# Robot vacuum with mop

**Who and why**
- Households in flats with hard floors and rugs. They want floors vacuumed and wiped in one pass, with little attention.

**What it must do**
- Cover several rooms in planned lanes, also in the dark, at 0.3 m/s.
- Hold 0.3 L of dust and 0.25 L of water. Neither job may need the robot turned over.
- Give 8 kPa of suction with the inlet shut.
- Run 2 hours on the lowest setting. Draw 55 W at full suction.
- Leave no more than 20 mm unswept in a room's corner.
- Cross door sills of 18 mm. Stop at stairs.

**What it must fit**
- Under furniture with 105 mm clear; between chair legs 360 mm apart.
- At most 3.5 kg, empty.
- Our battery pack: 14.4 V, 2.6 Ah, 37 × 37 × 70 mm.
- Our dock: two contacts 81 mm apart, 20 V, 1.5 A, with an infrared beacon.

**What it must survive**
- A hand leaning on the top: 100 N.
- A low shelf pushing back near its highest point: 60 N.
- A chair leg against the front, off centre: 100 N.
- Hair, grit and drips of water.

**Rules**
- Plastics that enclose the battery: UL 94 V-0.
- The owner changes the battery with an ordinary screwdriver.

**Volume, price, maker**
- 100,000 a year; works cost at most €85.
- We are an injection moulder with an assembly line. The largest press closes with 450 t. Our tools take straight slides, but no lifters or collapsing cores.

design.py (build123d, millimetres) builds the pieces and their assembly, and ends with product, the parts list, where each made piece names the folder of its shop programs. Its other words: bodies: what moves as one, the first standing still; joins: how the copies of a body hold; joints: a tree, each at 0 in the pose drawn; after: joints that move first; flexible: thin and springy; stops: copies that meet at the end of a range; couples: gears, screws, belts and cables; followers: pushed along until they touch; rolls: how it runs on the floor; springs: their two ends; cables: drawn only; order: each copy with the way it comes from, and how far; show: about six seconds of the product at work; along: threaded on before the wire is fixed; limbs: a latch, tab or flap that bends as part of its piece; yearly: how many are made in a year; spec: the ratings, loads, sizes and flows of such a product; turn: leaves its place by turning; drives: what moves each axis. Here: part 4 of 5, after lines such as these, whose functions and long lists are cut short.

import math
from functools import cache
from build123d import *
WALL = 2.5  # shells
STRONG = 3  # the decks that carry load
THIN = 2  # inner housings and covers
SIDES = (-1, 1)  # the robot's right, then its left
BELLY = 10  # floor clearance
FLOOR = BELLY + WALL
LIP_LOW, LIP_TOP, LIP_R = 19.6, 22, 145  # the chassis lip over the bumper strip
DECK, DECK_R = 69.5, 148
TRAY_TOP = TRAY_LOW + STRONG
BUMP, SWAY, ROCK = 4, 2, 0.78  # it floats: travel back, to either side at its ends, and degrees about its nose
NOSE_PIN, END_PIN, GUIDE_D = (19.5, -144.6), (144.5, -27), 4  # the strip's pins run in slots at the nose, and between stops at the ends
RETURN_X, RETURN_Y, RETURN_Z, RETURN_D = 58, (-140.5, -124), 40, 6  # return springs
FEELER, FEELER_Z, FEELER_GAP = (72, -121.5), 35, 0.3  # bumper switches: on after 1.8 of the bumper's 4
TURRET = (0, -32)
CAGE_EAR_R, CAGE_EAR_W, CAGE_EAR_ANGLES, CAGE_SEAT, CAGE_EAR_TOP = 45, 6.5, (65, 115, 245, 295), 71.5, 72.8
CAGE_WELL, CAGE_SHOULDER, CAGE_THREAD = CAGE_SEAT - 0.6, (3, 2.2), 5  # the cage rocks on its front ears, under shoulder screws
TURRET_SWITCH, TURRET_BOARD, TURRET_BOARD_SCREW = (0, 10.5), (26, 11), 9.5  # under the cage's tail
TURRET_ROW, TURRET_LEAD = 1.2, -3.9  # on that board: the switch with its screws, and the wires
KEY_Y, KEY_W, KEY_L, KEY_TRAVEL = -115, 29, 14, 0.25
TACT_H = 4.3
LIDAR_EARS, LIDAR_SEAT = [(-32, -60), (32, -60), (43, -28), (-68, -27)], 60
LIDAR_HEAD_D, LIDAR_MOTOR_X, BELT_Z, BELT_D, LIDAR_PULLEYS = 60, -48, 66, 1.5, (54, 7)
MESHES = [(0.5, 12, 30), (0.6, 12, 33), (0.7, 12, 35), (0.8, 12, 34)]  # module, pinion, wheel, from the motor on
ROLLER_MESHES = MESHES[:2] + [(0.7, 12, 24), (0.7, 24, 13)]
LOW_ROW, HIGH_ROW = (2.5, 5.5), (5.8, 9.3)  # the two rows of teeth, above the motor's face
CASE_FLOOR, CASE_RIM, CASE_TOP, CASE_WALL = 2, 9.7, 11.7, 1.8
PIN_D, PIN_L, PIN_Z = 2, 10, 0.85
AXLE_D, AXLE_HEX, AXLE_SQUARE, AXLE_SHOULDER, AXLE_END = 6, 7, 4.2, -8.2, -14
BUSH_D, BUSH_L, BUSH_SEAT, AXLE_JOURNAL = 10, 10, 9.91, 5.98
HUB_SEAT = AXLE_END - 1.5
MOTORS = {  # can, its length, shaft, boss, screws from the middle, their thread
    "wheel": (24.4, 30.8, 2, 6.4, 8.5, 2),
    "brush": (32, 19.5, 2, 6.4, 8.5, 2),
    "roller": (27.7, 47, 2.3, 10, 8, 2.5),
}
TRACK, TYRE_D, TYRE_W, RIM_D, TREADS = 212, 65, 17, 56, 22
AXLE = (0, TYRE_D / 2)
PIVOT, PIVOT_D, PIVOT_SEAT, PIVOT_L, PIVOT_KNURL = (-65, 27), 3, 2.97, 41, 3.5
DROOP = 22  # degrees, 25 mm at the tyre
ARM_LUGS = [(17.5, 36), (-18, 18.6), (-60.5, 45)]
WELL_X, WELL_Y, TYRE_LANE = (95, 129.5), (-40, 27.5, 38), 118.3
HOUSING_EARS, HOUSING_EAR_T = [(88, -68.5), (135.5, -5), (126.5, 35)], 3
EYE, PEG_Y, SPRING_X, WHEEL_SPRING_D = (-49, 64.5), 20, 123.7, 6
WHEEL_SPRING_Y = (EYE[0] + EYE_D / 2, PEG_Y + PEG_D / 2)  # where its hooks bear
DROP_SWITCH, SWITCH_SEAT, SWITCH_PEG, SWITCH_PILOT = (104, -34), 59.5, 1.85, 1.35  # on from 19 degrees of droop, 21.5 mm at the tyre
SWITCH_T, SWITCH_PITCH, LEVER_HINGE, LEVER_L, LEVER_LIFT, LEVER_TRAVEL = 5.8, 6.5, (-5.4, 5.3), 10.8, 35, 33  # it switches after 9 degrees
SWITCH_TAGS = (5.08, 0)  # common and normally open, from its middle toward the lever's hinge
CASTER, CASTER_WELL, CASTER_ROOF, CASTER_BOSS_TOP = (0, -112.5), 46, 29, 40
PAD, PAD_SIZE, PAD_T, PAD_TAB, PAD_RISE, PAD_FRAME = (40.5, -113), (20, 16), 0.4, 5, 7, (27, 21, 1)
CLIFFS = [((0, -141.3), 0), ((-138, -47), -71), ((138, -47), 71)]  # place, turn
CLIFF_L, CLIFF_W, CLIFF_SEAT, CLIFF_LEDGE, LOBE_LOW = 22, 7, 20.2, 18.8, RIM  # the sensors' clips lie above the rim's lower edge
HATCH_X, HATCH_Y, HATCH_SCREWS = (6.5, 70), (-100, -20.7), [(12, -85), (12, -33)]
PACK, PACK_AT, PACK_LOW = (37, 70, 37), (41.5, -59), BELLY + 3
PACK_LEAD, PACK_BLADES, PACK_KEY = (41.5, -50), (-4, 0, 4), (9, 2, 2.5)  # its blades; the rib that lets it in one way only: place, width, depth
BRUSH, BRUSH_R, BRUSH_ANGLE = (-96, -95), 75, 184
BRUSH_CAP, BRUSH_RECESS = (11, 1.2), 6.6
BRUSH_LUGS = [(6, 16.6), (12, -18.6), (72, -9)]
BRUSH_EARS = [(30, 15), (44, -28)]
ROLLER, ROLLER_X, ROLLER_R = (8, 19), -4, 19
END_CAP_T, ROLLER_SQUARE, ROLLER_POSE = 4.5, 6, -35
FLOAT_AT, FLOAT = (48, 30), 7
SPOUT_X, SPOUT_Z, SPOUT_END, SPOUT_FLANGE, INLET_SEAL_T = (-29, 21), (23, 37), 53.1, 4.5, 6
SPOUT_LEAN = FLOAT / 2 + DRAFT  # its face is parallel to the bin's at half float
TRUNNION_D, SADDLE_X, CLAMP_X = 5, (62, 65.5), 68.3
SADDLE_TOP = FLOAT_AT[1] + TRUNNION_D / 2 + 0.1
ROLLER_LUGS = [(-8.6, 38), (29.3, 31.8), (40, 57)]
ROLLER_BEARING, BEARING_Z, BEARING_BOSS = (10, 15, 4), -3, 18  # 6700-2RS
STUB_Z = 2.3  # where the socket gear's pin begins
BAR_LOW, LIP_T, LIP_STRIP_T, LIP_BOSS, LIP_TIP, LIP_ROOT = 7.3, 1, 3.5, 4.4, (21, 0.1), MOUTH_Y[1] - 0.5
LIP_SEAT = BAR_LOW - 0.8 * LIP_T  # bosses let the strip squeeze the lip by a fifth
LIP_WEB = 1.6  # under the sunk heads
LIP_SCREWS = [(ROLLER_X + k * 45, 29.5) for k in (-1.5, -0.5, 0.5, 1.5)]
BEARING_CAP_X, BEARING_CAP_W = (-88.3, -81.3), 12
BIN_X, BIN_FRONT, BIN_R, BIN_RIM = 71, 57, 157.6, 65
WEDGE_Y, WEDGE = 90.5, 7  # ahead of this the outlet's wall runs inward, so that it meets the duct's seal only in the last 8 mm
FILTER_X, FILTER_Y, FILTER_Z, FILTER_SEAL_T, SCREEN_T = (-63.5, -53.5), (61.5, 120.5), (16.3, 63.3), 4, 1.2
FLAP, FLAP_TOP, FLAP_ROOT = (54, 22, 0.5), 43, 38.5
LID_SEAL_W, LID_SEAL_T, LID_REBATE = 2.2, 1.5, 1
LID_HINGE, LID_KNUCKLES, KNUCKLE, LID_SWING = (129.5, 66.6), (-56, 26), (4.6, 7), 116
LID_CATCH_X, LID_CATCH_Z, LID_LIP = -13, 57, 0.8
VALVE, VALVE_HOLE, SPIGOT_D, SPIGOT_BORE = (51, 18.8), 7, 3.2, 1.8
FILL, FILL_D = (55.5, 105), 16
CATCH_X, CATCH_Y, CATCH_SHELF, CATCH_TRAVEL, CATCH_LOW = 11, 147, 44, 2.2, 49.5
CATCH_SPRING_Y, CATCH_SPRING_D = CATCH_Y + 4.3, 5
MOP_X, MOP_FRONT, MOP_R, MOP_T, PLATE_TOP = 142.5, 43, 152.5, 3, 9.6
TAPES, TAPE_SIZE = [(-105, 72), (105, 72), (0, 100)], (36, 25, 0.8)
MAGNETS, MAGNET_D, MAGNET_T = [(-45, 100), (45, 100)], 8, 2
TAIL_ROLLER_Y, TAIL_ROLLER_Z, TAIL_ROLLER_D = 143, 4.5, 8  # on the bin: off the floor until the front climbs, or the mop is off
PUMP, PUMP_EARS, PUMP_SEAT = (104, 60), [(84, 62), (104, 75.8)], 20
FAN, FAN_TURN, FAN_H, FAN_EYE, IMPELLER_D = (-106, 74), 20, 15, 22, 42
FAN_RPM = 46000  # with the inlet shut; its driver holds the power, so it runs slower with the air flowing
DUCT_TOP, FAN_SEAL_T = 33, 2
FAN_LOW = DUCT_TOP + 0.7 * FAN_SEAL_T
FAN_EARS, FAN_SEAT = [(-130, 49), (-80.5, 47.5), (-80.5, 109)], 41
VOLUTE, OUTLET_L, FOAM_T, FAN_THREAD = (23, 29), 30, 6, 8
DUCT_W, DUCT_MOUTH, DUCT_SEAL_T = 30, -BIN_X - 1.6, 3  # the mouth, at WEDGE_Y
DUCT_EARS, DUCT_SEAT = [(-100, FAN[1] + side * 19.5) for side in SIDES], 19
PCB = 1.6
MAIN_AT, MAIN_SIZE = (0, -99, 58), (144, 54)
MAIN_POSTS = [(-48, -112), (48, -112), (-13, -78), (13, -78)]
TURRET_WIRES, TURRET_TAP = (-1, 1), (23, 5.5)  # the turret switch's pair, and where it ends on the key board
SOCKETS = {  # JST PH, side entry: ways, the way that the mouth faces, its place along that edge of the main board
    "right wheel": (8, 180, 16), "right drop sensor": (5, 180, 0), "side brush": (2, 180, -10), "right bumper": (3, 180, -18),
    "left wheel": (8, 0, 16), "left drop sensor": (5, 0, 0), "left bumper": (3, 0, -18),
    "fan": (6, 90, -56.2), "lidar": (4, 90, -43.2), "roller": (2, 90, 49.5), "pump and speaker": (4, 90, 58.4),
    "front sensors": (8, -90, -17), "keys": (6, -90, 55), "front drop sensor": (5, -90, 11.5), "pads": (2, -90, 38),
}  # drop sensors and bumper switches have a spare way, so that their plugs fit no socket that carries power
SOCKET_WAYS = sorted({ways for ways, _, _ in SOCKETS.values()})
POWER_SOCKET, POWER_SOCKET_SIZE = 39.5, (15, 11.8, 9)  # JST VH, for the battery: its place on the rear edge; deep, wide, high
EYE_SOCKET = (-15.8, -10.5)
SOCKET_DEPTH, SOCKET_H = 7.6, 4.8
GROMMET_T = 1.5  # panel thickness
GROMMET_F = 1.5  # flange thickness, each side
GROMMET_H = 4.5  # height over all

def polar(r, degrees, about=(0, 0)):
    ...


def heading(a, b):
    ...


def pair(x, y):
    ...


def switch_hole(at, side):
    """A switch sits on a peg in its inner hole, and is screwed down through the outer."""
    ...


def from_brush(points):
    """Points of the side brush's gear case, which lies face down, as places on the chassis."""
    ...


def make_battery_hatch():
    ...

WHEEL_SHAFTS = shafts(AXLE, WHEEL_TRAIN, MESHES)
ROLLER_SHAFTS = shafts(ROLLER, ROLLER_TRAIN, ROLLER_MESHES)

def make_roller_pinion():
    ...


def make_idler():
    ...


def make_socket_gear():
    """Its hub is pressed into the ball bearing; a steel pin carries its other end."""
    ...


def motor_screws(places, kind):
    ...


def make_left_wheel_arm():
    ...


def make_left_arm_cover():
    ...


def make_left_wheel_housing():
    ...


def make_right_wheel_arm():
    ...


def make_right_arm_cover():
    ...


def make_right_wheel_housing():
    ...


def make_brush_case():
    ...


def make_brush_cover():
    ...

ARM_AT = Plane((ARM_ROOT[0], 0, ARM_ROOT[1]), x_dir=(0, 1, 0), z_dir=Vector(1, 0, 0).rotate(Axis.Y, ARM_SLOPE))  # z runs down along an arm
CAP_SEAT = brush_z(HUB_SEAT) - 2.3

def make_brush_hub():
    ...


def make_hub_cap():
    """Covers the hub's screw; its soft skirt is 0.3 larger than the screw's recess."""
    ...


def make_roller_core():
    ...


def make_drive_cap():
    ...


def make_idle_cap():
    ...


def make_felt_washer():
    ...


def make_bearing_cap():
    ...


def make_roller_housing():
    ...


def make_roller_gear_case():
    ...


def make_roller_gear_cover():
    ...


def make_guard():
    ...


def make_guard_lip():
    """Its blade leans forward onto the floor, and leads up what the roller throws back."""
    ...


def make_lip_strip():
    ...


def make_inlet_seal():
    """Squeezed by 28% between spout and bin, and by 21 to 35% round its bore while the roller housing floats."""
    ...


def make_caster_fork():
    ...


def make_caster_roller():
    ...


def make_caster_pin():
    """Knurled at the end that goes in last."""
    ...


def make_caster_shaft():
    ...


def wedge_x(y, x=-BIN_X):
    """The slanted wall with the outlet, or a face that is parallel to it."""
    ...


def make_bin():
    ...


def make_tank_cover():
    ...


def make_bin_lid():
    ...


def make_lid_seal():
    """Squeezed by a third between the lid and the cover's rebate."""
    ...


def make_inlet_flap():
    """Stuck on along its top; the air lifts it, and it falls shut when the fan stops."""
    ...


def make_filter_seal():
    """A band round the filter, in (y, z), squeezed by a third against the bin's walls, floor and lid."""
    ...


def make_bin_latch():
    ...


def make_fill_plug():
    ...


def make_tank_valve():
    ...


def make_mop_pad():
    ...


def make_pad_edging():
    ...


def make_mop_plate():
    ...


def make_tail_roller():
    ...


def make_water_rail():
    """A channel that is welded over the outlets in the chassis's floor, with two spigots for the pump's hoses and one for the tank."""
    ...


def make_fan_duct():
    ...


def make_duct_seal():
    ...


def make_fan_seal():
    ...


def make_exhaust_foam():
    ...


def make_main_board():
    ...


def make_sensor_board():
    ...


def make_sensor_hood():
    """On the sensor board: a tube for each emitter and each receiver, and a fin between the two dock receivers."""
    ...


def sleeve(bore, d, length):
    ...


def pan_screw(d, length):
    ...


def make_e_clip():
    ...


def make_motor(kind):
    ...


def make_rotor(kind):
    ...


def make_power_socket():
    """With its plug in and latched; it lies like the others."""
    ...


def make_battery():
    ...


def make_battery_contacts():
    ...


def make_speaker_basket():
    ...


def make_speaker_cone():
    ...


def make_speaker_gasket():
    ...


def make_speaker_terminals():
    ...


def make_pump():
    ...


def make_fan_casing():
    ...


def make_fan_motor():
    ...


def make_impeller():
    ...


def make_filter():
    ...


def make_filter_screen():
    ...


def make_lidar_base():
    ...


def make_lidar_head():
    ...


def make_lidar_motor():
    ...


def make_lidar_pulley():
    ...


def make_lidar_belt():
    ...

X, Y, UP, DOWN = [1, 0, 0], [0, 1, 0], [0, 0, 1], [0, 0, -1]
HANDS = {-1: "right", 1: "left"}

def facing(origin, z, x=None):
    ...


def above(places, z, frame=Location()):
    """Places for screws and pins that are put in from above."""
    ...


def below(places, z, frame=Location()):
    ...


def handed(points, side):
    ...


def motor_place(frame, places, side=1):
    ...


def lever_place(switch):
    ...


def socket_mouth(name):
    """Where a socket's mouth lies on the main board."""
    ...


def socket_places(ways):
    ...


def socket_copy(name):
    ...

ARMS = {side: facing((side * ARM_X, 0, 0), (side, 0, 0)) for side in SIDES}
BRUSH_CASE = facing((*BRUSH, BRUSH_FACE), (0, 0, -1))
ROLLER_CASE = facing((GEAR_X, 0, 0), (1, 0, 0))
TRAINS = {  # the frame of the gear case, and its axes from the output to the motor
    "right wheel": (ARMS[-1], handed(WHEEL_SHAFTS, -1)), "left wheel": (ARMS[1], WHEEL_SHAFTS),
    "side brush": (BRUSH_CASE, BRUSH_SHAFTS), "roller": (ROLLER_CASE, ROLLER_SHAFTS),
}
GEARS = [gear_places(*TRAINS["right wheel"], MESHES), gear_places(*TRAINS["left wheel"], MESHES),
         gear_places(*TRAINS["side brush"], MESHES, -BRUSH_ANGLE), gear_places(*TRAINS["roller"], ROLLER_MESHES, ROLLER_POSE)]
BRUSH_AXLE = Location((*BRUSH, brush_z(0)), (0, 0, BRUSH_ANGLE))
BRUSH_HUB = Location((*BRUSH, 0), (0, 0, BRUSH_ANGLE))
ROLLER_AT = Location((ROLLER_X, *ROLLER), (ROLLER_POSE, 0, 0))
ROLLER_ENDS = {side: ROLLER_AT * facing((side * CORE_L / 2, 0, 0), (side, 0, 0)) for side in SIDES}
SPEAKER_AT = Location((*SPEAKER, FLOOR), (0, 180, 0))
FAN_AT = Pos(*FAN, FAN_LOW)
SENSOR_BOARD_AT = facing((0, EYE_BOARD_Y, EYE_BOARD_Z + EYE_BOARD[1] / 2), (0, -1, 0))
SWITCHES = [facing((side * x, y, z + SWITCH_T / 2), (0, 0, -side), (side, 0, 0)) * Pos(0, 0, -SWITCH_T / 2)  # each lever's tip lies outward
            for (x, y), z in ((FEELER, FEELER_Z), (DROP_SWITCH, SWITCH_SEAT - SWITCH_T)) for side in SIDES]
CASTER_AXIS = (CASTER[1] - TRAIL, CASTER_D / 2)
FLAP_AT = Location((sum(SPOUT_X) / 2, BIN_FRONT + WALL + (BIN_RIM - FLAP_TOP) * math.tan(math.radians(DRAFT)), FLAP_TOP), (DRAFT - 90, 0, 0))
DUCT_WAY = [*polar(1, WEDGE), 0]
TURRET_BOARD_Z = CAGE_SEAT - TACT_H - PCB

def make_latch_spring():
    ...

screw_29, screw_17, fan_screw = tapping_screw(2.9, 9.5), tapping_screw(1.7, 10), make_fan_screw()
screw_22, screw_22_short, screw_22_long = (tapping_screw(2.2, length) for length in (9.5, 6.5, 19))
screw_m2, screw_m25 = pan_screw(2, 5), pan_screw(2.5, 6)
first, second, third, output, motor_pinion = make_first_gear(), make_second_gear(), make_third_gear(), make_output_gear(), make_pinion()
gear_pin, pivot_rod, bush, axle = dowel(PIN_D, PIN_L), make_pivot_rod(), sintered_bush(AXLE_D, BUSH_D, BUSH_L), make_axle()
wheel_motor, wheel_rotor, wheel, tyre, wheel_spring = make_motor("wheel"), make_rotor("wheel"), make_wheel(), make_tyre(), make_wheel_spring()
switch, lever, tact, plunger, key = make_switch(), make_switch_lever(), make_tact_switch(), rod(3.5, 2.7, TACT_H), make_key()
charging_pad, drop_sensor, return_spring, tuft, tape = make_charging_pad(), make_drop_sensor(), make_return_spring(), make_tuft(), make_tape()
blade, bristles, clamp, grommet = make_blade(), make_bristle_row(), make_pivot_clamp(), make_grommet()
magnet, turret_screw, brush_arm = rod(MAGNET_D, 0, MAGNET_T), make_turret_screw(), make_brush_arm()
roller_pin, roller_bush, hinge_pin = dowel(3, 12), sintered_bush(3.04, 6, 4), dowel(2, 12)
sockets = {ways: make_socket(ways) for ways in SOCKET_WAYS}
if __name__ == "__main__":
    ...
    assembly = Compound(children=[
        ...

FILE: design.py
        *[facing((x, RETURN_Y[0], RETURN_Z), (0, 1, 0)) * return_spring for x in (-RETURN_X, RETURN_X)],  # Return spring
        *[p * switch for p in SWITCHES],  # Microswitch
        *[lever_place(p) * lever for p in SWITCHES],  # Switch lever
        *[p * screw_17 for p in above(pair(*switch_hole(FEELER, 1)), FEELER_Z + SWITCH_T) + below(pair(*switch_hole(DROP_SWITCH, 1)), SWITCH_SEAT - SWITCH_T)],  # Switch screw

        Location() * make_right_wheel_housing(),  # Right wheel housing-1
        Location() * make_left_wheel_housing(),  # Left wheel housing-1
        *[p * screw_29 for side in SIDES for p in above(handed(HOUSING_EARS, side), LIP_TOP + HOUSING_EAR_T)],  # Module screw
        ARMS[-1] * make_right_wheel_arm(),  # Right wheel arm-1
        ARMS[1] * make_left_wheel_arm(),  # Left wheel arm-1
        ARMS[-1] * make_right_arm_cover(),  # Right arm cover-1
        ARMS[1] * make_left_arm_cover(),  # Left arm cover-1
        *[facing((side * (WELL_X[1] + 2 * THIN), *PIVOT), (side, 0, 0)) * pivot_rod for side in SIDES],  # Pivot rod
        *[facing((side * SPRING_X, WHEEL_SPRING_Y[0], EYE[1]), (0, 1, 0)) * wheel_spring for side in SIDES],  # Wheel spring
        *[motor_place(ARMS[side], handed(WHEEL_SHAFTS, side), side) * wheel_motor for side in SIDES],  # Wheel motor
        *[train[4] * wheel_rotor for train in GEARS[:2]],  # Wheel rotor
        *[train[0] * wheel for train in GEARS[:2]],  # Wheel
        *[train[0] * tyre for train in GEARS[:2]],  # Tyre

        *[train[4] * motor_pinion for train in GEARS[:3]],  # Pinion
        *[train[3] * first for train in GEARS],  # First gear
        *[train[2] * second for train in GEARS],  # Second gear
        *[train[1] * third for train in GEARS[:3]],  # Third gear
        *[train[0] * output for train in GEARS[:3]],  # Output gear
        *[p * gear_pin for frame, places in TRAINS.values() for p in above(places[1:-1], PIN_Z, frame)],  # Gear pin
        *[p * axle for p in (GEARS[0][0], GEARS[1][0], BRUSH_AXLE)],  # Axle
        *[p * Pos(0, 0, CASE_FLOOR - BUSH_L) * bush for p in (GEARS[0][0], GEARS[1][0], BRUSH_AXLE)],  # Axle bush
        *[p * below([(0, 0)], HUB_SEAT)[0] * screw_m25 for p in (GEARS[0][0], GEARS[1][0], BRUSH_AXLE)],  # Hub screw
        *[p * screw_m2 for frame, places in list(TRAINS.values())[:3] for p in above(motor_screws(places, "wheel"), CASE_FLOOR, frame)],  # Motor screw
        *[p * screw_22 for frame, lugs in ((ARMS[-1], handed(ARM_LUGS, -1)), (ARMS[1], ARM_LUGS), (BRUSH_CASE, BRUSH_LUGS), (ROLLER_CASE, ROLLER_LUGS[2:])) for p in above(lugs, CASE_TOP, frame)],  # Cover screw

        BRUSH_CASE * make_brush_case(),  # Brush case-1
        BRUSH_CASE * make_brush_cover(),  # Brush cover-1
        motor_place(*TRAINS["side brush"]) * make_motor("brush"),  # Brush motor-1
        GEARS[2][4] * make_rotor("brush"),  # Brush rotor-1
        *[p * screw_29 for p in above(from_brush(BRUSH_EARS), LIP_TOP + THIN)],  # Brush case screw
        BRUSH_HUB * make_brush_hub(),  # Brush hub-1
        Pos(*BRUSH, CAP_SEAT - BRUSH_CAP[1]) * make_hub_cap(),  # Hub cap-1
        *[BRUSH_HUB * Rot(0, 0, 120 * k) * ARM_AT.location * brush_arm for k in range(3)],  # Brush arm
        *[BRUSH_HUB * Rot(0, 0, 120 * k) * tuft for k in range(3)],  # Tuft

        Location() * make_roller_housing(),  # Roller housing-1
        ROLLER_CASE * make_roller_gear_case(),  # Roller gear case-1
        ROLLER_CASE * make_roller_gear_cover(),  # Roller gear cover-1
        *[p * screw_22_long for p in above(ROLLER_LUGS[:2], CASE_TOP, ROLLER_CASE)],  # Gear case screw
        motor_place(*TRAINS["roller"]) * make_motor("roller"),  # Roller motor-1
        GEARS[3][4] * make_rotor("roller"),  # Roller rotor-1
        *[p * pan_screw(2.5, 5) for p in above(motor_screws(ROLLER_SHAFTS, "roller"), CASE_FLOOR, ROLLER_CASE)],  # Roller motor screw
        GEARS[3][4] * make_roller_pinion(),  # Roller pinion-1
        GEARS[3][1] * make_idler(),  # Idler-1
        GEARS[3][0] * make_socket_gear(),  # Socket gear-1
        GEARS[3][0] * Pos(0, 0, BEARING_Z) * sleeve(ROLLER_BEARING[0], 12.4, ROLLER_BEARING[2]),  # Bearing inner ring-1
        GEARS[3][0] * Pos(0, 0, BEARING_Z) * sleeve(12.5, *ROLLER_BEARING[1:]),  # Bearing outer ring-1
        *[Location((side * CLAMP_X, FLOAT_AT[0], SADDLE_TOP), (0, 0, 90 - 90 * side)) * clamp for side in SIDES],  # Pivot clamp
        *[p * screw_29 for p in above(pair(CLAMP_X, FLOAT_AT[0]), SADDLE_TOP + WALL)],  # Clamp screw
        Location((sum(SPOUT_X) / 2, SPOUT_END - 0.05, sum(SPOUT_Z) / 2), (SPOUT_LEAN - 90, 0, 0)) * make_inlet_seal(),  # Inlet seal-1
        ROLLER_AT * make_roller_core(),  # Roller core-1
        *[ROLLER_AT * Rot(turn, 0, 0) * blade for turn in (0, 180)],  # Blade
        *[ROLLER_AT * Rot(turn, 0, 0) * bristles for turn in (90, 270)],  # Bristle row
        ROLLER_ENDS[1] * make_drive_cap(),  # Drive cap-1
        ROLLER_ENDS[-1] * make_idle_cap(),  # Idle cap-1
        *[p * roller_pin for p in (ROLLER_ENDS[-1] * Pos(0, 0, END_CAP_T - 6), GEARS[3][0] * Pos(0, 0, STUB_Z))],  # Roller pin
        ROLLER_ENDS[-1] * Pos(0, 0, END_CAP_T) * make_felt_washer(),  # Felt washer-1
        Location() * make_bearing_cap(),  # Bearing cap-1
        *[p * roller_bush for p in (facing((BEARING_CAP_X[1], *ROLLER), (-1, 0, 0)), GEARS[3][0] * Pos(0, 0, CASE_RIM))],  # Roller bush
        Location() * make_guard(),  # Guard-1
        Location() * make_guard_lip(),  # Guard lip-1
        Pos(0, 0, LIP_SEAT - LIP_STRIP_T) * make_lip_strip(),  # Lip strip-1
        *[p * screw_22_short for p in below(LIP_SCREWS, LIP_SEAT - LIP_WEB)],  # Lip screw

        Pos(*CASTER) * make_caster_fork(),  # Caster fork-1
        Pos(*CASTER) * make_caster_shaft(),  # Caster shaft-1
        Location((*CASTER, CASTER_BOSS_TOP + 0.12), (0, 0, 90)) * make_e_clip(),  # Caster clip-1
        facing((0, *CASTER_AXIS), (1, 0, 0)) * make_caster_roller(),  # Caster roller-1
        facing((0, *CASTER_AXIS), (1, 0, 0)) * make_caster_pin(),  # Caster pin-1

        Location() * make_bin(),  # Bin-1
        Location() * make_tank_cover(),  # Tank cover-1
        Location() * make_bin_lid(),  # Bin lid-1
        *[facing((x - 6, *LID_HINGE), (1, 0, 0)) * hinge_pin for x in LID_KNUCKLES],  # Lid pin
        Pos(0, 0, BIN_RIM + THIN - LID_SEAL_T) * make_lid_seal(),  # Lid seal-1
        FLAP_AT * make_inlet_flap(),  # Inlet flap-1
        Location() * make_filter(),  # Filter-1
        Location() * make_filter_screen(),  # Filter screen-1
        facing(((sum(FILTER_X) - FILTER_SEAL_T) / 2, 0, 0), (1, 0, 0)) * make_filter_seal(),  # Filter seal-1
        Location() * make_bin_latch(),  # Bin latch-1
        Pos(0, CATCH_SPRING_Y, CATCH_SHELF) * make_latch_spring(),  # Latch spring-1
        Location((*FILL, BIN_RIM + THIN), (0, 0, 90)) * make_fill_plug(),  # Fill plug-1
        facing((VALVE[0], BIN_FRONT + 0.45, VALVE[1]), (0, 1, 0)) * make_tank_valve(),  # Tank valve-1
        Location() * make_mop_plate(),  # Mop plate-1
        *[p * magnet for z in (BELLY, BELLY - MAGNET_T) for p in above(MAGNETS, z)],  # Mop magnet
        *[p * tape for p in above(TAPES, MOP_T + TAPE_SIZE[2])],  # Hook tape
        *[p * tape for p in above(TAPES, MOP_T)],  # Loop tape
        Location() * make_mop_pad(),  # Mop pad-1
        Location() * make_pad_edging(),  # Pad edging-1
        facing((0, TAIL_ROLLER_Y, TAIL_ROLLER_Z), (1, 0, 0)) * make_tail_roller(),  # Tail roller-1
        facing((-6, TAIL_ROLLER_Y, TAIL_ROLLER_Z), (1, 0, 0)) * hinge_pin,  # Tail pin-1
        Location() * make_water_rail(),  # Water rail-1
        Location() * make_pump(),  # Pump-1
        *[p * screw_29 for p in above(PUMP_EARS, PUMP_SEAT + THIN)],  # Pump screw

        Location() * make_fan_duct(),  # Fan duct-1
        facing((wedge_x(FAN[1], DUCT_MOUTH), FAN[1], (FLOOR + DUCT_TOP) / 2), DUCT_WAY, (*polar(1, WEDGE + 90), 0)) * make_duct_seal(),  # Duct seal-1
        Pos(*FAN, DUCT_TOP) * make_fan_seal(),  # Fan seal-1
        *[p * screw_29 for p in above(DUCT_EARS, DUCT_SEAT + WALL)],  # Duct screw
        FAN_AT * make_fan_casing(),  # Fan casing-1
        FAN_AT * make_fan_motor(),  # Fan motor-1
        FAN_AT * make_impeller(),  # Impeller-1
        FAN_AT * Rot(0, 0, FAN_TURN) * facing((VOLUTE[1] - 6.5, OUTLET_L, FAN_H / 2), (0, 1, 0)) * make_exhaust_foam(),  # Exhaust foam-1
        *[p * grommet for p in above(FAN_EARS, FAN_SEAT + GROMMET_F + GROMMET_T)],  # Grommet
        *[p * fan_screw for p in above(FAN_EARS, FAN_SEAT + GROMMET_H)],  # Fan screw

        Pos(*TURRET) * make_lidar_base(),  # Lidar base-1
        Pos(*TURRET) * make_lidar_head(),  # Lidar head-1
        Pos(TURRET[0] + LIDAR_MOTOR_X, TURRET[1]) * make_lidar_motor(),  # Lidar motor-1
        Pos(TURRET[0] + LIDAR_MOTOR_X, TURRET[1]) * make_lidar_pulley(),  # Lidar pulley-1
        Pos(*TURRET) * make_lidar_belt(),  # Lidar belt-1
        *[p * screw_29 for p in above(LIDAR_EARS, LIDAR_SEAT + STRONG)],  # Lidar screw

        Pos(*MAIN_AT) * make_main_board(),  # Main board-1
        *[p * screw_29 for p in above(MAIN_POSTS, MAIN_AT[2] + PCB)],  # Board screw
        *[p * sockets[2] for p in socket_places(2)],  # Socket 2-way
        *[p * sockets[3] for p in socket_places(3)],  # Socket 3-way
        *[p * sockets[4] for p in socket_places(4)],  # Socket 4-way
        *[p * sockets[5] for p in socket_places(5)],  # Socket 5-way
        *[p * sockets[6] for p in socket_places(6)],  # Socket 6-way
        *[p * sockets[8] for p in socket_places(8)],  # Socket 8-way
        Pos(*MAIN_AT) * Location((POWER_SOCKET, MAIN_SIZE[1] / 2, PCB), (0, 0, 90)) * make_power_socket(),  # Power socket-1
        SENSOR_BOARD_AT * make_sensor_board(),  # Sensor board-1
        SENSOR_BOARD_AT * Location((*EYE_SOCKET, PCB), (0, 0, -90)) * sockets[8],  # Sensor socket-1
        SENSOR_BOARD_AT * Pos(0, 0, PCB) * make_sensor_hood(),  # Sensor hood-1
        *[Location((*at, CLIFF_SEAT), (0, 0, turn)) * drop_sensor for at, turn in CLIFFS],  # Drop sensor
        SPEAKER_AT * make_speaker_basket(),  # Speaker basket-1
        SPEAKER_AT * make_speaker_cone(),  # Speaker cone-1
        SPEAKER_AT * make_speaker_gasket(),  # Speaker gasket-1
        SPEAKER_AT * make_speaker_terminals(),  # Speaker terminals-1
        *[p * charging_pad for p in above(pair(*PAD), BELLY - PAD_FRAME[2] - PAD_T)],  # Charging pad
        Pos(*PACK_LEAD) * make_battery_contacts(),  # Battery contacts-1
        Pos(*PACK_AT, PACK_LOW) * make_battery(),  # Battery-1
        Location() * make_battery_hatch(),  # Battery hatch-1
        *[p * screw_29 for p in below(HATCH_SCREWS, BELLY + 0.8)],  # Hatch screw
    ])


# ================================================================ the product
WHITE, GREY, BLACK, RED = "#f4f4f2 plastic", "#b6b8bd plastic", "#19191b plastic", "#a3202a plastic"


def made(material, finish, *names, **more):
    return {name: {"folder": name.lower().replace(" ", "_"), "material": material, "finish": finish, **more} for name in names}


def standard(size, *names):
    return {name: {"bought": size} for name in names}


def unit(title, **parts):
    """The pieces of one bought unit: material, finish, grams and any further words."""
    return {name.replace("_", " "): {"bought": title, "material": row[0], "finish": row[1], "grams": row[2], **(row[3] if row[3:] else {})} for name, row in parts.items()}


def motor_threads(kind):
    spread, d = MOTORS[kind][4:]
    return {"threads": [{"male": False, "d": d, "pitch": {2: 0.4, 2.5: 0.45}[d], "from": [x, 0, 0], "to": [x, 0, -3.6]} for x in (-spread, spread)]}


def copies(name, first, last=None):
    """The first so many copies, or those from first to last."""
    return [f"{name}-{k}" for k in (range(first, last + 1) if last else range(1, first + 1))]


def put(names, way=None, travel=30, **more):
    return {"put": names if isinstance(names, list) else [names], **({"from": way, "travel": travel} if way else {}), **more}


def group(name, *steps):
    return {"group": name, "steps": list(steps)}


def against(way):
    return [-v for v in way]


def hinge(name, on, at, axis, **more):
    return {"name": name, "type": "hinge", "on": on, "moves": name, "at": list(at), "axis": list(axis), **more}


def slide(name, on, at, axis, travel, **more):
    return {"name": name, "type": "slide", "on": on, "moves": name, "at": list(at), "axis": axis, "range": [0, travel], **more}


def lead(d, finish, *corners, to="chassis"):
    """A wire or hose along straight runs, bent round each corner at three and a half diameters."""
    points = [Vector(*p) for p in corners]
    ways = [(b - a).normalized() for a, b in zip(points, points[1:])]
    through = [(points[0], ways[0])]
    for corner, after, come, go in zip(points[1:], points[2:], ways, ways[1:]):
        back = min(3.5 * d * math.tan(math.radians(come.get_angle(go)) / 2) + 0.5, (corner - through[-1][0]).length - 0.3, (after - corner).length - 0.3)
        through += [(corner - come * back, come), (corner + go * back, go)]
    through.append((points[-1], ways[-1]))
    bodies = ["chassis"] * (len(through) - 1) + [to]
    return {"d": d, "finish": finish, "through": [[body, [round(v, 2) for v in p], [round(v, 3) for v in way]] for body, (p, way) in zip(bodies, through)]}


def alongside(points, offset):
    """The corners of a run that keeps its offset from another."""
    ways = [(b - a).normalized() for a, b in zip(points, points[1:])]
    corners = [points[0] + offset]
    for corner, come, go in zip(points[1:], ways, ways[1:]):
        mitre = (come + go).normalized()
        corners.append(corner + offset - come * (offset.dot(mitre) / come.dot(mitre)))
        offset -= mitre * (2 * offset.dot(mitre))
    return corners + [points[-1] + offset]


def plug(name, aside=0):
    """Where a lead leaves its plug on the main board."""
    way = SOCKETS[name][1]
    u, v = polar(2, way, socket_mouth(name))
    return MAIN_AT[0] + u + aside * (way % 180 != 0), MAIN_AT[1] + v + aside * (way % 180 == 0), MAIN_AT[2] + PCB + SOCKET_H / 2


def harness(name, wires, d, out, *corners, aside=0, to="chassis", terminals=None):
    """Wires side by side, straight out of their plug and then through the corners; they may part for their terminals."""
    start, way = Vector(*plug(name, aside)), SOCKETS[name][1]
    run = [start, start + Vector(*polar(out, way)), *[Vector(*p) for p in corners]]
    runs = [alongside(run, Vector(*polar((k - (wires - 1) / 2) * (d + 0.05), way + 90))) for k in range(wires)]
    if terminals:
        terminals = min((terminals, terminals[::-1]), key=lambda ends: sum((Vector(*p) - r[-1]).length for p, r in zip(ends, runs)))
        runs = [r + [p] for r, p in zip(runs, terminals)]
    return [lead(d, f"{colour} rubber", *r, to=to) for colour, r in zip(("red", "black", "yellow", "blue", "white", "green", "orange", "grey"), runs)]


def motor_tags(train, kind):
    d, length = MOTORS[kind][:2]
    return [tuple((motor_place(*TRAINS[train]) * Pos(x, 0, -length - 2)).position) for x, _ in pair(d / 3, 0)]


STAGES = ("last gear", "second gear", "first gear", "rotor")
CARRIERS = {"right wheel": "right arm", "left wheel": "left arm", "side brush": "chassis", "roller": "roller housing"}
CASES = ["Right wheel arm-1", "Left wheel arm-1", "Brush case-1", "Roller gear case-1"]
COVERS = ["Right arm cover-1", "Left arm cover-1", "Brush cover-1", "Roller gear cover-1"]
MOTOR_COPIES = [("Wheel motor-1", "Wheel rotor-1"), ("Wheel motor-2", "Wheel rotor-2"), ("Brush motor-1", "Brush rotor-1"), ("Roller motor-1", "Roller rotor-1")]
GEAR_COPIES = [[f"{name}-{k}" for name in ("Output gear", "Third gear", "Second gear", "First gear", "Pinion")] for k in (1, 2, 3)]
GEAR_COPIES.append(["Socket gear-1", "Idler-1", "Second gear-4", "First gear-4", "Roller pinion-1"])
MOTOR_SCREWS = [copies("Motor screw", 2 * k + 1, 2 * k + 2) for k in range(3)] + [copies("Roller motor screw", 2)]
COVER_SCREWS = [copies("Cover screw", 3 * k + 1, min(3 * k + 3, 10)) for k in range(4)]
GEAR_PINS = [copies("Gear pin", 3 * k + 1, 3 * k + 3) for k in range(4)]
OPEN_SIDES = [against(X), X, DOWN, X]  # where each gear case is open
SOCKET_COPIES = [socket_copy(name) for name in SOCKETS] + ["Power socket-1"]


def gearbox(k):
    """What a gear case carries that doesn't turn."""
    return [CASES[k], COVERS[k], MOTOR_COPIES[k][0], *MOTOR_SCREWS[k], *COVER_SCREWS[k], *GEAR_PINS[k]]


def gearbox_steps(k):
    out, (output, last, second, first, pinion) = OPEN_SIDES[k], GEAR_COPIES[k]
    bearing = [put(["Bearing inner ring-1", "Bearing outer ring-1"], against(out))] * (k == 3)
    return [put(CASES[k]), *bearing, put(list(MOTOR_COPIES[k]), against(out)), put(MOTOR_SCREWS[k], out), put(pinion, out), put(GEAR_PINS[k], out),
            *[put(gear, out) for gear in ((first, output, last, second) if k == 3 else (first, last, second, output))]]


def wheel_module_steps(side):
    k, hand, out = SIDES.index(side), HANDS[side], OPEN_SIDES[SIDES.index(side)]
    n, gears = k + 1, gearbox_steps(k)
    return [group(f"{hand} tyred wheel", put(f"Wheel-{n}"), put(f"Tyre-{n}", out)),
            group(f"{hand} wheel drive", gears[0], put(f"Axle bush-{n}", out), put(f"Axle-{n}", out, 40), *gears[1:], put(COVERS[k], out), put(COVER_SCREWS[k], out),
                  put(f"@{hand} tyred wheel", against(out), 50), put(f"Hub screw-{n}", against(out))),
            group(f"{hand} wheel module", put(f"{hand.title()} wheel housing-1"), put([f"Microswitch-{n + 2}", f"Switch lever-{n + 2}"], DOWN, 60), put(f"Switch screw-{n + 2}", DOWN, 60),
                  put(f"@{hand} wheel drive", DOWN, 70), put(f"Pivot rod-{n}", out, 50), put(f"Wheel spring-{n}", UP))]


def side_leads(s):
    hand = HANDS[s]
    motor_y, motor_z = polar(8.6, heading(WHEEL_SHAFTS[-1], WHEEL_SHAFTS[-2]) + 90, WHEEL_SHAFTS[-1])
    (sensor_x, sensor_y), feeler_z = CLIFFS[2][0], FEELER_Z + SWITCH_T / 2
    motor_ways, switch_ways = -3 * s, 6 * s  # pin 1 lies at the rear of the right socket and at the front of the left
    switch_y, feeler_x = plug(f"{hand} wheel", switch_ways)[1], FEELER[0] - SWITCH_TAGS[0] / 2
    return [*harness(f"{hand} wheel", 6, 0.8, 9.5, (s * 83.5, -36, 62), (s * 83.2, -36, 54.5), (s * 83.2, motor_y, 54.5), (s * 83.2, motor_y, motor_z + 2), aside=motor_ways, to=f"{hand} arm"),  # with a loop for the arm's swing
            *harness(f"{hand} wheel", 2, 0.8, 2, (s * 80.5, switch_y, 63.5), (s * 88.3, switch_y, 63.5), (s * 88.3, -31, 62), (s * 95, -28.2, 59.5), aside=switch_ways,
                     terminals=[(s * (DROP_SWITCH[0] - x), DROP_SWITCH[1] + 4.8, SWITCH_SEAT - 2.4) for x in SWITCH_TAGS]),
            *harness(f"{hand} drop sensor", 4, 0.8, 30, (s * 126, -80, 62), (s * (sensor_x - 1.5), sensor_y - 12, 62), (s * (sensor_x - 0.5), sensor_y - 2, 58), (s * (sensor_x - 0.5), sensor_y - 2, CLIFF_SEAT + 9)),
            *harness(f"{hand} bumper", 2, 0.8, 8, (s * 82, -108, 48), (s * feeler_x, -106, feeler_z), (s * feeler_x, -112, feeler_z),
                     terminals=[(s * (FEELER[0] - x), FEELER[1] + 4.8, feeler_z) for x in SWITCH_TAGS])]


def battery_leads():
    """Plus, thermistor and minus, 0.8 mm2 each."""
    y, z = MAIN_AT[1] + MAIN_SIZE[1] / 2 + 2, MAIN_AT[2] + PCB + 4.9
    return [lead(2, f"{colour} rubber", (POWER_SOCKET + x, y, z), (PACK_LEAD[0] + x, PACK_LEAD[1], z), (PACK_LEAD[0] + x, PACK_LEAD[1], TRAY_TOP)) for x, colour in zip(PACK_BLADES, ("red", "white", "black"))]


def turret_leads():
    """Under the deck, from the turret's switch to the key board."""
    x, y, start = TURRET_TAP[0], KEY_Y + TURRET_TAP[1], TURRET_SWITCH[1] - TURRET_ROW + TURRET_LEAD
    run = [Vector(*p) for p in ((0, start, TURRET_BOARD_Z), (0, start, 60.5), (14, start - 1.5, 60.5), (31.5, -8, 68.4), (31.5, -84, 68.4), (x, -92, 64.6), (x, y, 64.6), (x, y, DECK - PCB))]
    return [lead(0.7, f"{colour} rubber", *alongside(run, Vector(u, 0))) for u, colour in zip(TURRET_WIRES, ("yellow", "black"))]


def arm_way(k):
    """The way that an arm of the side brush points."""
    return list((BRUSH_HUB * Rot(0, 0, 120 * k) * ARM_AT.location).z_axis.direction)


CAGE_PIVOT, CAGE_STOP = (polar(CAGE_EAR_R, CAGE_EAR_ANGLES[k], TURRET)[1] + CAGE_EAR_W / 2 for k in (2, 0))  # the rear edges of the ears
CAGE_ROCK = round(math.degrees((2 * KEY_TRAVEL - 0.1) / (CAGE_STOP - CAGE_PIVOT)), 2)
LID_CATCH_Y, LID_RELEASE, FLAP_LIFT = BIN_FRONT - LID_LIP - 0.7, 7, 70
WHEEL_RATIO = math.prod(wheel / pinion for _, pinion, wheel in MESHES)
ROLLER_RATIO = math.prod(wheel / pinion for _, pinion, wheel in ROLLER_MESHES)


def geared(joint, k, ratio, rated, peak, rpm, efficiency):
    """A drive from its motor's torques in N m; the peak is that at the driver's current limit."""
    return {"joint": joint, "by": list(MOTOR_COPIES[k]), "rated": round(rated * ratio * efficiency, 3), "peak": round(peak * ratio * efficiency, 3), "speed": round(6 * rpm / ratio), "brake": False}


product = {
    "name": "Robot vacuum with mop",
    "yearly": 100000,
    "pieces": {
        **made("PC-ABS V0", GREY, "Chassis", "Battery hatch"), **made("PC-ABS V0", BLACK, "Inner chassis"),  # flame-retardant round battery and boards
        **made("ABS", GREY, "Guard", "Lip strip", "Roller core"),
        **made("PC-ABS", WHITE, "Upper housing", "Top panel", "Turret cage", "Turret cap", "Bumper", "Bumper strip"),
        **made("ABS", WHITE, "Key", "Bin latch", "Water rail"),
        **made("TPE", "#b9bbc2 plastic", "Rubbing band"),
        **made("PC", "#0b0b0d plastic", "Window"),  # black to the eye, clear to infrared
        **made("ABS", BLACK, "Wheel", "Fan duct", "Sensor hood"),
        **made("PA6-GF30", BLACK, "Right wheel housing", "Left wheel housing", "Right wheel arm", "Left wheel arm", "Right arm cover", "Left arm cover", "Brush case", "Brush cover"),
        **made("TPE", "black rubber", "Tyre", "Hub cap"),
        **made("acetal (POM)", WHITE, "First gear", "Third gear", "Idler", "Tail roller"),
        **made("PA6", "#e8dfc4 plastic", "Pinion", "Roller pinion", "Second gear", "Output gear", "Socket gear"),  # nylon runs on acetal
        **made("acetal (POM)", BLACK, "Caster fork", "Caster roller", "Pivot clamp"),
        **made("PA6", BLACK, "Brush hub"),
        **made("PA6-GF30", "#3a3b3e plastic", "Roller housing", "Roller gear case", "Roller gear cover"),
        **made("ABS", RED, "Drive cap", "Idle cap", "Bearing cap"),
        **made("rubber NBR", "#1f45a8 plastic", "Blade"), **made("rubber NBR", "black rubber", "Brush arm", "Inlet flap"),
        **made("TPE", "grey rubber", "Guard lip"),
        **made("PC", "clear", "Bin", "Tank cover", "Bin lid"),
        **made("ABS", "#1b8c9b plastic", "Mop plate"),
        **made("silicone", "#1b8c9b plastic", "Fill plug"),
        **made("fabric", "#c9cbcd fabric", "Mop pad"),
        **made("felt", "white felt", "Felt washer"),
        **made("foam", "black foam", "Inlet seal", "Lid seal", "Filter seal", "Duct seal", "Fan seal", "Exhaust foam"),
        **made("cold-heading steel C10C", "zinc steel", "Caster shaft", "Caster pin", "Pivot rod"),
        **made("cold-heading steel C10C", "zinc steel", "Axle", threads=[{"male": False, "d": 2.5, "pitch": 0.45, "from": [0, 0, AXLE_END], "to": [0, 0, AXLE_END + 5.5]}]),
        **made("brass C260", "nickel", "Charging pad", set=True),
        **made("spring steel", "steel", "Wheel spring", "Return spring"),
        **made("stainless steel 304", "stainless steel", "Latch spring"),
        **made("FR4", "green", "Main board", "Key board", "Sensor board", "Turret board"),
        **standard("TAPPING 2.9x9.5", "Body screw", "Module screw", "Brush case screw", "Clamp screw", "Pump screw", "Lidar screw", "Hatch screw", "Board screw", "Inner chassis screw", "Duct screw"),
        **standard("TAPPING 1.7x10", "Switch screw"), **standard("MAGNET 8x2", "Mop magnet"),
        **unit("thread-forming shoulder screw for grommets, 2.9 x 8, shoulder 4 x 4.5",
               Fan_screw=("steel", "zinc steel", 1.4, {"threads": [{"male": True, "d": 2.9, "pitch": -1.3, "from": [0, 0, -GROMMET_H], "to": [0, 0, -GROMMET_H - FAN_THREAD]}]})),
        **unit("thread-forming shoulder screw 2.2 x 5, shoulder 3 x 2.2",
               Turret_screw=("steel", "zinc steel", 0.5, {"threads": [{"male": True, "d": 2.2, "pitch": -1, "from": [0, 0, -CAGE_SHOULDER[1]], "to": [0, 0, -CAGE_SHOULDER[1] - CAGE_THREAD]}]})),
        **standard("TAPPING 2.2x6.5", "Turret board screw", "Key board screw", "Lip screw"),
        **standard("TAPPING 2.2x9.5", "Strip screw", "Cover screw"), **standard("TAPPING 2.2x19", "Gear case screw"),
        **standard("ISO7045 M2x5", "Motor screw"), **standard("ISO7045 M2.5x5", "Roller motor screw"), **standard("ISO7045 M2.5x6", "Hub screw"),  # all three with a locking patch
        **standard("ISO2338 2x10", "Gear pin"), **standard("ISO2338 2x12", "Tail pin", "Lid pin"), **standard("ISO2338 3x12", "Roller pin"),
        **standard("DIN6799 3.2", "Caster clip"),
        **unit("sintered bronze bush 6 x 10 x 10", Axle_bush=("sintered bronze", "bronze", 3.3)),
        **unit("sintered bronze bush 3 x 6 x 4", Roller_bush=("sintered bronze", "bronze", 0.6)),
        **unit("sealed ball bearing 6700-2RS, 10 x 15 x 4", Bearing_inner_ring=("steel", "steel", 0.9), Bearing_outer_ring=("steel", "steel", 1)),
        **unit("brushed DC motor 370 with Hall encoder and knurled shaft, 12 V, 9000 rpm", Wheel_motor=("steel", "zinc steel", 56, motor_threads("wheel")), Wheel_rotor=("steel", "steel", 3)),
        **unit("brushed DC motor 500 with knurled shaft, 12 V, 9000 rpm", Brush_motor=("steel", "zinc steel", 45, motor_threads("brush")), Brush_rotor=("steel", "steel", 0.3)),
        **unit("brushed DC motor 395 with short knurled shaft, 12 V, 9500 rpm", Roller_motor=("steel", "zinc steel", 102, motor_threads("roller")), Roller_rotor=("steel", "steel", 0.4)),
        **unit(f"brushless fan motor with impeller, casing and driver, 14.4 V 40 W, {FAN_RPM} rpm, 8 kPa", Fan_casing=("PBT-GF30", "#d9d9d4 plastic", 55), Fan_motor=("steel", "zinc steel", 95), Impeller=("PBT-GF30", BLACK, 15)),
        **unit("360 degree lidar with its motor and belt, 5 V 1.5 W", Lidar_base=("PC", BLACK, 78), Lidar_head=("PC", "#101012 plastic", 68), Lidar_motor=("steel", "zinc steel", 22),
               Lidar_pulley=("acetal", WHITE, 1), Lidar_belt=("rubber", "black rubber", 0.4, {"flexible": True})),
        **unit("silicone cross-slit valve for a 7 mm hole, shut until a 3.2 mm probe opens it", Tank_valve=("silicone", "#1b8c9b plastic", 0.27)),
        **unit("peristaltic pump 5 V 1 W", Pump=("acetal", WHITE, 38)),
        **unit("lithium-ion battery pack, 4 x 18650, 14.4 V 2600 mAh, with protection and thermistor", Battery=("PVC", "#2a62c9 plastic", 210)),
        **unit("battery blade connector, three blades, 10 A: plus, thermistor, minus", Battery_contacts=("PBT", BLACK, 1.6)),
        **unit("JST VH socket with plug, 3 ways, 10 A", Power_socket=("PA6", "#efe9d6 plastic", 1.8)),
        **unit("subminiature detector microswitch with long-overtravel lever, 13 x 6, 0.1 A", Microswitch=("PBT", BLACK, 0.5), Switch_lever=("stainless steel 301", "stainless steel", 0.1)),
        **unit("tactile switch 6 x 6 x 4.3, surface mount, 1.6 N", Key_switch=("PA6", BLACK, 0.2), Key_plunger=("PA6", BLACK, 0.03)),
        **unit("clip-in infrared drop sensor, emitter and receiver, 3.3 V", Drop_sensor=("PC", "#0b0b0d plastic", 3)),
        **unit("small loudspeaker 28 x 5, 8 ohm, 0.5 W", Speaker_basket=("zinc steel", "zinc steel", 5.2), Speaker_cone=("paper or polyester film", "black", 0.16, {"flexible": True}),
               Speaker_gasket=("grey board", "grey", 0.08), Speaker_terminals=("epoxy board with solder pads", "green", 0.03)),
        **unit("pleated HEPA 13 filter cartridge 59 x 47 x 10 with mesh screen", Filter=("paper", "white", 12), Filter_screen=("nylon", "white", 1.2)),
        **unit("nylon bristle tuft, 50 long", Tuft=("nylon bristles", "#2b2b2d plastic", 0.5, {"flexible": True})),
        **unit("nylon bristle strip, 141 long", Bristle_row=("nylon bristles", "#222224 plastic", 3, {"flexible": True})),
        **unit("polyester binding tape, 10 wide", Pad_edging=("fabric", "white fabric", 1.5)),
        **unit("hook-and-loop fastener 36 x 25", Hook_tape=("nylon", "white", 0.4), Loop_tape=("fabric", "white", 0.3)),  # its halves peel apart when the pad is washed
        **unit("rubber grommet for a 6 mm hole, 6 x 4, 1.5 mm panel", Grommet=("rubber", "black rubber", 0.23, {"flexible": True})),
        **{f"Socket {ways}-way": {"bought": f"JST PH socket with plug, {ways} ways, 2 A", "material": "PA6", "finish": "#efe9d6 plastic", "grams": 0.15 * ways} for ways in SOCKET_WAYS},
        **unit("JST PH socket with plug, 8 ways, 2 A", Sensor_socket=("PA6", "#efe9d6 plastic", 1.2)),
    },
    "bodies": {
        "chassis": ["Chassis-1"],
        **{f"{HANDS[side]} arm": gearbox(k) + [f"Axle bush-{k + 1}"] for k, side in enumerate(SIDES)},
        **{f"{HANDS[side]} wheel": [f"{name}-{k}" for name in ("Wheel", "Tyre", "Axle", "Output gear", "Hub screw")] for k, side in enumerate(SIDES, 1)},
        "side brush": ["Brush hub-1", "Hub cap-1", *copies("Brush arm", 3), *copies("Tuft", 3), "Axle-3", "Output gear-3", "Hub screw-3"],
        "roller housing": ["Roller housing-1", *gearbox(3), *copies("Gear case screw", 2), "Inlet seal-1", "Bearing cap-1", *copies("Roller bush", 2), "Bearing outer ring-1", "Guard-1", "Guard lip-1", "Lip strip-1", *copies("Lip screw", 4)],
        "roller": ["Roller core-1", *copies("Blade", 2), *copies("Bristle row", 2), "Drive cap-1", "Idle cap-1", *copies("Roller pin", 2), "Felt washer-1", "Socket gear-1", "Bearing inner ring-1"],
        **{f"{train} {stage}": [gear] + [MOTOR_COPIES[k][1]] * (stage == "rotor") for k, train in enumerate(TRAINS) for stage, gear in zip(STAGES, GEAR_COPIES[k][1:])},
        "lidar": ["Lidar head-1"], "lidar rotor": ["Lidar pulley-1"], "fan": ["Impeller-1"],
        "caster": ["Caster fork-1", "Caster shaft-1", "Caster clip-1", "Caster pin-1"], "caster roller": ["Caster roller-1"],
        "bumper": ["Bumper-1", "Window-1", "Bumper strip-1", "Rubbing band-1", *copies("Strip screw", 6)],
        **{f"switch {k}": [f"Switch lever-{k}"] for k in range(1, 5)},
        "power key": ["Key-1", "Key plunger-1"], "home key": ["Key-2", "Key plunger-2"],
        "turret": ["Turret cage-1", "Turret cap-1", "Key plunger-3"],
        "bin": ["Bin-1", "Tank cover-1", *copies("Lid pin", 2), "Inlet flap-1", "Filter-1", "Filter screen-1", "Filter seal-1", "Latch spring-1", "Fill plug-1", "Tank valve-1", "Tail pin-1",
                "Mop plate-1", *copies("Mop magnet", 4), *copies("Hook tape", 3), *copies("Loop tape", 3), "Mop pad-1", "Pad edging-1"],
        "bin lid": ["Bin lid-1", "Lid seal-1"], "latch": ["Bin latch-1"], "tail roller": ["Tail roller-1"],
    },
    "joins": [
        ["Top panel-1", "Upper housing-1", "snap"], ["Turret cap-1", "Turret cage-1", "weld"], ["Window-1", "Bumper-1", "snap"],
        ["Pivot rod-1", "Right wheel housing-1", "press"], ["Pivot rod-2", "Left wheel housing-1", "press"],
        *[[GEAR_COPIES[k][4], MOTOR_COPIES[k][1], "press"] for k in range(4)],
        *[[f"Output gear-{k}", f"Axle-{k}", "press"] for k in (1, 2, 3)],  # a push fit only: the hexagon drives, and the case keeps the gear on it
        *[[f"Axle bush-{k}", host, "press"] for k, host in enumerate((CASES[0], CASES[1], COVERS[2]), 1)],
        *[[f"Tyre-{k}", f"Wheel-{k}", "press"] for k in (1, 2)],
        *[[f"Brush arm-{k}", other, "glue"] for k in (1, 2, 3) for other in ("Brush hub-1", f"Tuft-{k}")], ["Hub cap-1", "Brush hub-1", "press"],
        *[[fin, "Roller core-1", "glue"] for fin in copies("Blade", 2) + copies("Bristle row", 2)],
        ["Drive cap-1", "Roller core-1", "weld"], ["Idle cap-1", "Roller core-1", "weld"], ["Roller pin-1", "Idle cap-1", "press"], ["Roller bush-1", "Bearing cap-1", "press"],
        ["Bearing outer ring-1", CASES[3], "press"], ["Bearing inner ring-1", "Socket gear-1", "press"], ["Roller pin-2", "Socket gear-1", "press"], ["Roller bush-2", COVERS[3], "press"],
        ["Guard-1", "Roller housing-1", "snap"], ["Inlet seal-1", "Roller housing-1", "glue"],
        ["Caster shaft-1", "Caster fork-1", "press"], ["Caster pin-1", "Caster fork-1", "press"], ["Caster clip-1", "Caster shaft-1", "snap"],
        ["Tank cover-1", "Bin-1", "weld"], ["Fill plug-1", "Tank cover-1", "snap"], ["Tank valve-1", "Bin-1", "snap"],
        ["Lid seal-1", "Bin lid-1", "glue"], ["Filter seal-1", "Filter-1", "glue"], ["Inlet flap-1", "Bin-1", "glue"], *[[pin, "Tank cover-1", "snap"] for pin in copies("Lid pin", 2)],
        *[[f"Mop magnet-{k}", host, "glue"] for k, host in enumerate(("Bin-1", "Bin-1", "Mop plate-1", "Mop plate-1"), 1)],
        *[[f"Mop magnet-{k}", f"Mop magnet-{k + 2}", "magnet"] for k in (1, 2)], ["Tail pin-1", "Bin-1", "snap"],
        *[[tape, "Mop plate-1", "glue"] for tape in copies("Hook tape", 3)],
        *[["Mop pad-1", tape, "sew"] for tape in [*copies("Loop tape", 3), "Pad edging-1"]],
        ["Water rail-1", "Chassis-1", "weld"], ["Fan seal-1", "Fan duct-1", "glue"], ["Duct seal-1", "Fan duct-1", "glue"], ["Exhaust foam-1", "Fan casing-1", "glue"],
        ["Speaker gasket-1", "Chassis-1", "glue"],
        *[[sensor, "Chassis-1", "snap"] for sensor in copies("Drop sensor", 3)],
        *[[contact, "Chassis-1", "stake"] for contact in copies("Charging pad", 2)],
        *[[socket, "Main board-1", "solder"] for socket in SOCKET_COPIES], ["Sensor socket-1", "Sensor board-1", "solder"], ["Sensor hood-1", "Sensor board-1", "glue"],
        *[[tact, "Key board-1", "solder"] for tact in copies("Key switch", 2)], ["Key switch-3", "Turret board-1", "solder"],
    ],

    "joints": [
        *[hinge(f"{HANDS[side]} arm", "chassis", (side * sum(WELL_X) / 2, *PIVOT), against(X), range=[0, DROOP], lifted=True) for side in SIDES],
        *[hinge(f"{HANDS[side]} wheel", f"{HANDS[side]} arm", (side * TRACK / 2, *AXLE), X) for side in SIDES],
        hinge("roller housing", "chassis", (0, *FLOAT_AT), against(X), range=[0, FLOAT], holds_by="load"),
        hinge("roller", "roller housing", (ROLLER_X, *ROLLER), X),
        hinge("side brush", "chassis", (*BRUSH, LIP_TOP), UP),
        *[hinge(f"{train} {stage}", CARRIERS[train], (place * Pos(0, 0, LOW_ROW[1])).position, UP if train == "side brush" else X)
          for k, train in enumerate(TRAINS) for stage, place in zip(STAGES, GEARS[k][1:])],
        hinge("lidar", "chassis", (*TURRET, BELT_Z), UP),
        hinge("lidar rotor", "chassis", (TURRET[0] + LIDAR_MOTOR_X, TURRET[1], LIDAR_SEAT - 6), UP),
        hinge("fan", "chassis", (*FAN, FAN_LOW + FAN_H + 6), UP),
        hinge("caster", "chassis", (*CASTER, CASTER_ROOF + 5), UP),
        hinge("caster roller", "caster", (0, *CASTER_AXIS), X),
        {"name": "bumper", "type": "turn-slide", "on": "chassis", "moves": "bumper", "at": [0, NOSE_PIN[1], LIP_LOW], "axis": Y, "about": UP,
         "range": {"slide": [0, BUMP], "turn": [-ROCK, ROCK]}, "after": {"bumper.slide": BUMP / 2}},
        hinge("turret", "chassis", (0, CAGE_PIVOT, CAGE_SEAT), against(X), range=[0, CAGE_ROCK]),
        *[hinge(f"switch {k}", "chassis", (p * Pos(*LEVER_HINGE, SWITCH_T / 2)).position, against(p.z_axis.direction), range=[0, LEVER_TRAVEL]) for k, p in enumerate(SWITCHES, 1)],
        *[slide(name, "chassis", (x, KEY_Y, DECK + TACT_H), DOWN, KEY_TRAVEL) for name, (x, _) in zip(("power key", "home key"), pair(KEY_W / 2, 0))],
        slide("bin", "chassis", (0, BIN_FRONT, FLOOR), Y, 120, comes_out=True, after={"latch": CATCH_TRAVEL}),
        slide("latch", "bin", (0, CATCH_SPRING_Y, CATCH_LOW), DOWN, CATCH_TRAVEL),
        hinge("bin lid", "bin", (sum(LID_KNUCKLES) / 2, *LID_HINGE), against(X), range=[0, LID_SWING], after={"latch": CATCH_TRAVEL, "bin": 120, "lid catch": LID_RELEASE}, holds_by=["Bin lid-1", "Bin-1"]),
        hinge("tail roller", "bin", (0, TAIL_ROLLER_Y, TAIL_ROLLER_Z), X),
    ],
    "limbs": [
        {"name": "lid catch", "of": "Bin lid-1", "box": [[LID_CATCH_X - 9, LID_CATCH_Y - 4, LID_CATCH_Z - 6], [LID_CATCH_X + 9, BIN_FRONT, BIN_RIM + THIN - 0.1]],
         "at": [LID_CATCH_X, LID_CATCH_Y, BIN_RIM + THIN], "axis": against(X), "range": [0, LID_RELEASE]},
        {"name": "flap", "of": "Inlet flap-1", "box": [[-FLAP[0], FLAP_TOP - FLAP_ROOT, -1], [FLAP[0], FLAP[1] + 1, 1]], "at": list((FLAP_AT * Pos(0, FLAP_TOP - FLAP_ROOT, FLAP[2] / 2)).position), "axis": X, "range": [0, FLAP_LIFT]},
    ],
    "stops": [
        *[{"joint": f"{HANDS[side]} arm", "at": at, "between": [CASES[k], other]} for k, side in enumerate(SIDES) for at, other in ((0, f"{HANDS[side].title()} wheel housing-1"), (DROOP, "Chassis-1"))],
        {"joint": "roller housing", "at": 0, "between": ["Roller housing-1", "Chassis-1"]}, {"joint": "roller housing", "at": FLOAT, "between": ["Roller housing-1", "Upper housing-1"]},
        *[{"joint": "bumper.slide", "at": at, "between": ["Bumper strip-1", "Chassis-1"]} for at in (0, BUMP)],
        {"joint": "turret", "at": CAGE_ROCK, "between": ["Turret cage-1", "Upper housing-1"]}, {"joint": "bin lid", "at": LID_SWING, "between": ["Bin lid-1", "Tank cover-1"]},
        {"joint": "latch", "at": 0, "between": ["Bin latch-1", "Tank cover-1"]}, {"joint": "latch", "at": CATCH_TRAVEL, "between": ["Bin latch-1", "Bin-1"]},
    ],
    "couples": [
        *[{"follows": f"{train} {stage}", "drive": f"{train} {STAGES[n - 1]}" if n else train, "ratio": -mesh[2] / mesh[1], "between": [GEAR_COPIES[k][n + 1], GEAR_COPIES[k][n]]}
          for k, train in enumerate(TRAINS) for n, (stage, mesh) in enumerate(zip(STAGES, reversed(ROLLER_MESHES if train == "roller" else MESHES)))],
        {"follows": "lidar rotor", "drive": "lidar", "between": ["Lidar pulley-1", "Lidar head-1"], "belt": "Lidar belt-1"},
    ],
    "followers": [{"joint": f"switch {k}", "between": [f"Switch lever-{k}", other], "toward": -1} for k, other in enumerate(("Bumper-1", "Bumper-1", *CASES[:2]), 1)],
    "springs": [
        *[{"copy": f"Wheel spring-{k}", "from": [f"{HANDS[side]} arm", [side * SPRING_X, WHEEL_SPRING_Y[0], EYE[1]]], "to": ["chassis", [side * SPRING_X, WHEEL_SPRING_Y[1], EYE[1]]]} for k, side in enumerate(SIDES, 1)],
        *[{"copy": f"Return spring-{k}", "from": ["bumper", [side * RETURN_X, RETURN_Y[0], RETURN_Z]], "to": ["chassis", [side * RETURN_X, RETURN_Y[1], RETURN_Z]]} for k, side in enumerate(SIDES, 1)],
        {"copy": "Latch spring-1", "from": ["bin", [0, CATCH_SPRING_Y, CATCH_SHELF]], "to": ["latch", [0, CATCH_SPRING_Y, BIN_RIM - THIN]]},
    ],
    "rolls": {"along": [0, -1, 0], "wheels": [["right wheel", "Tyre-1"], ["left wheel", "Tyre-2"], ["caster roller", "Caster roller-1"]]},
    "drives": [
        geared("right wheel", 0, WHEEL_RATIO, 0.0035, 0.012, 7500, 0.7), geared("left wheel", 1, WHEEL_RATIO, 0.0035, 0.012, 7500, 0.7),
        geared("side brush", 2, WHEEL_RATIO, 0.0015, 0.008, 7500, 0.7), geared("roller", 3, ROLLER_RATIO, 0.008, 0.019, 8200, 0.8),
        {"joint": "lidar", "by": ["Lidar motor-1", "Lidar pulley-1"], "rated": 0.004, "peak": 0.018, "speed": 1980, "brake": False},
        {"joint": "fan", "by": ["Fan motor-1", "Impeller-1"], "rated": 0.0066, "peak": 0.015, "speed": 6 * FAN_RPM, "brake": False},  # 32 W at the shaft
    ],
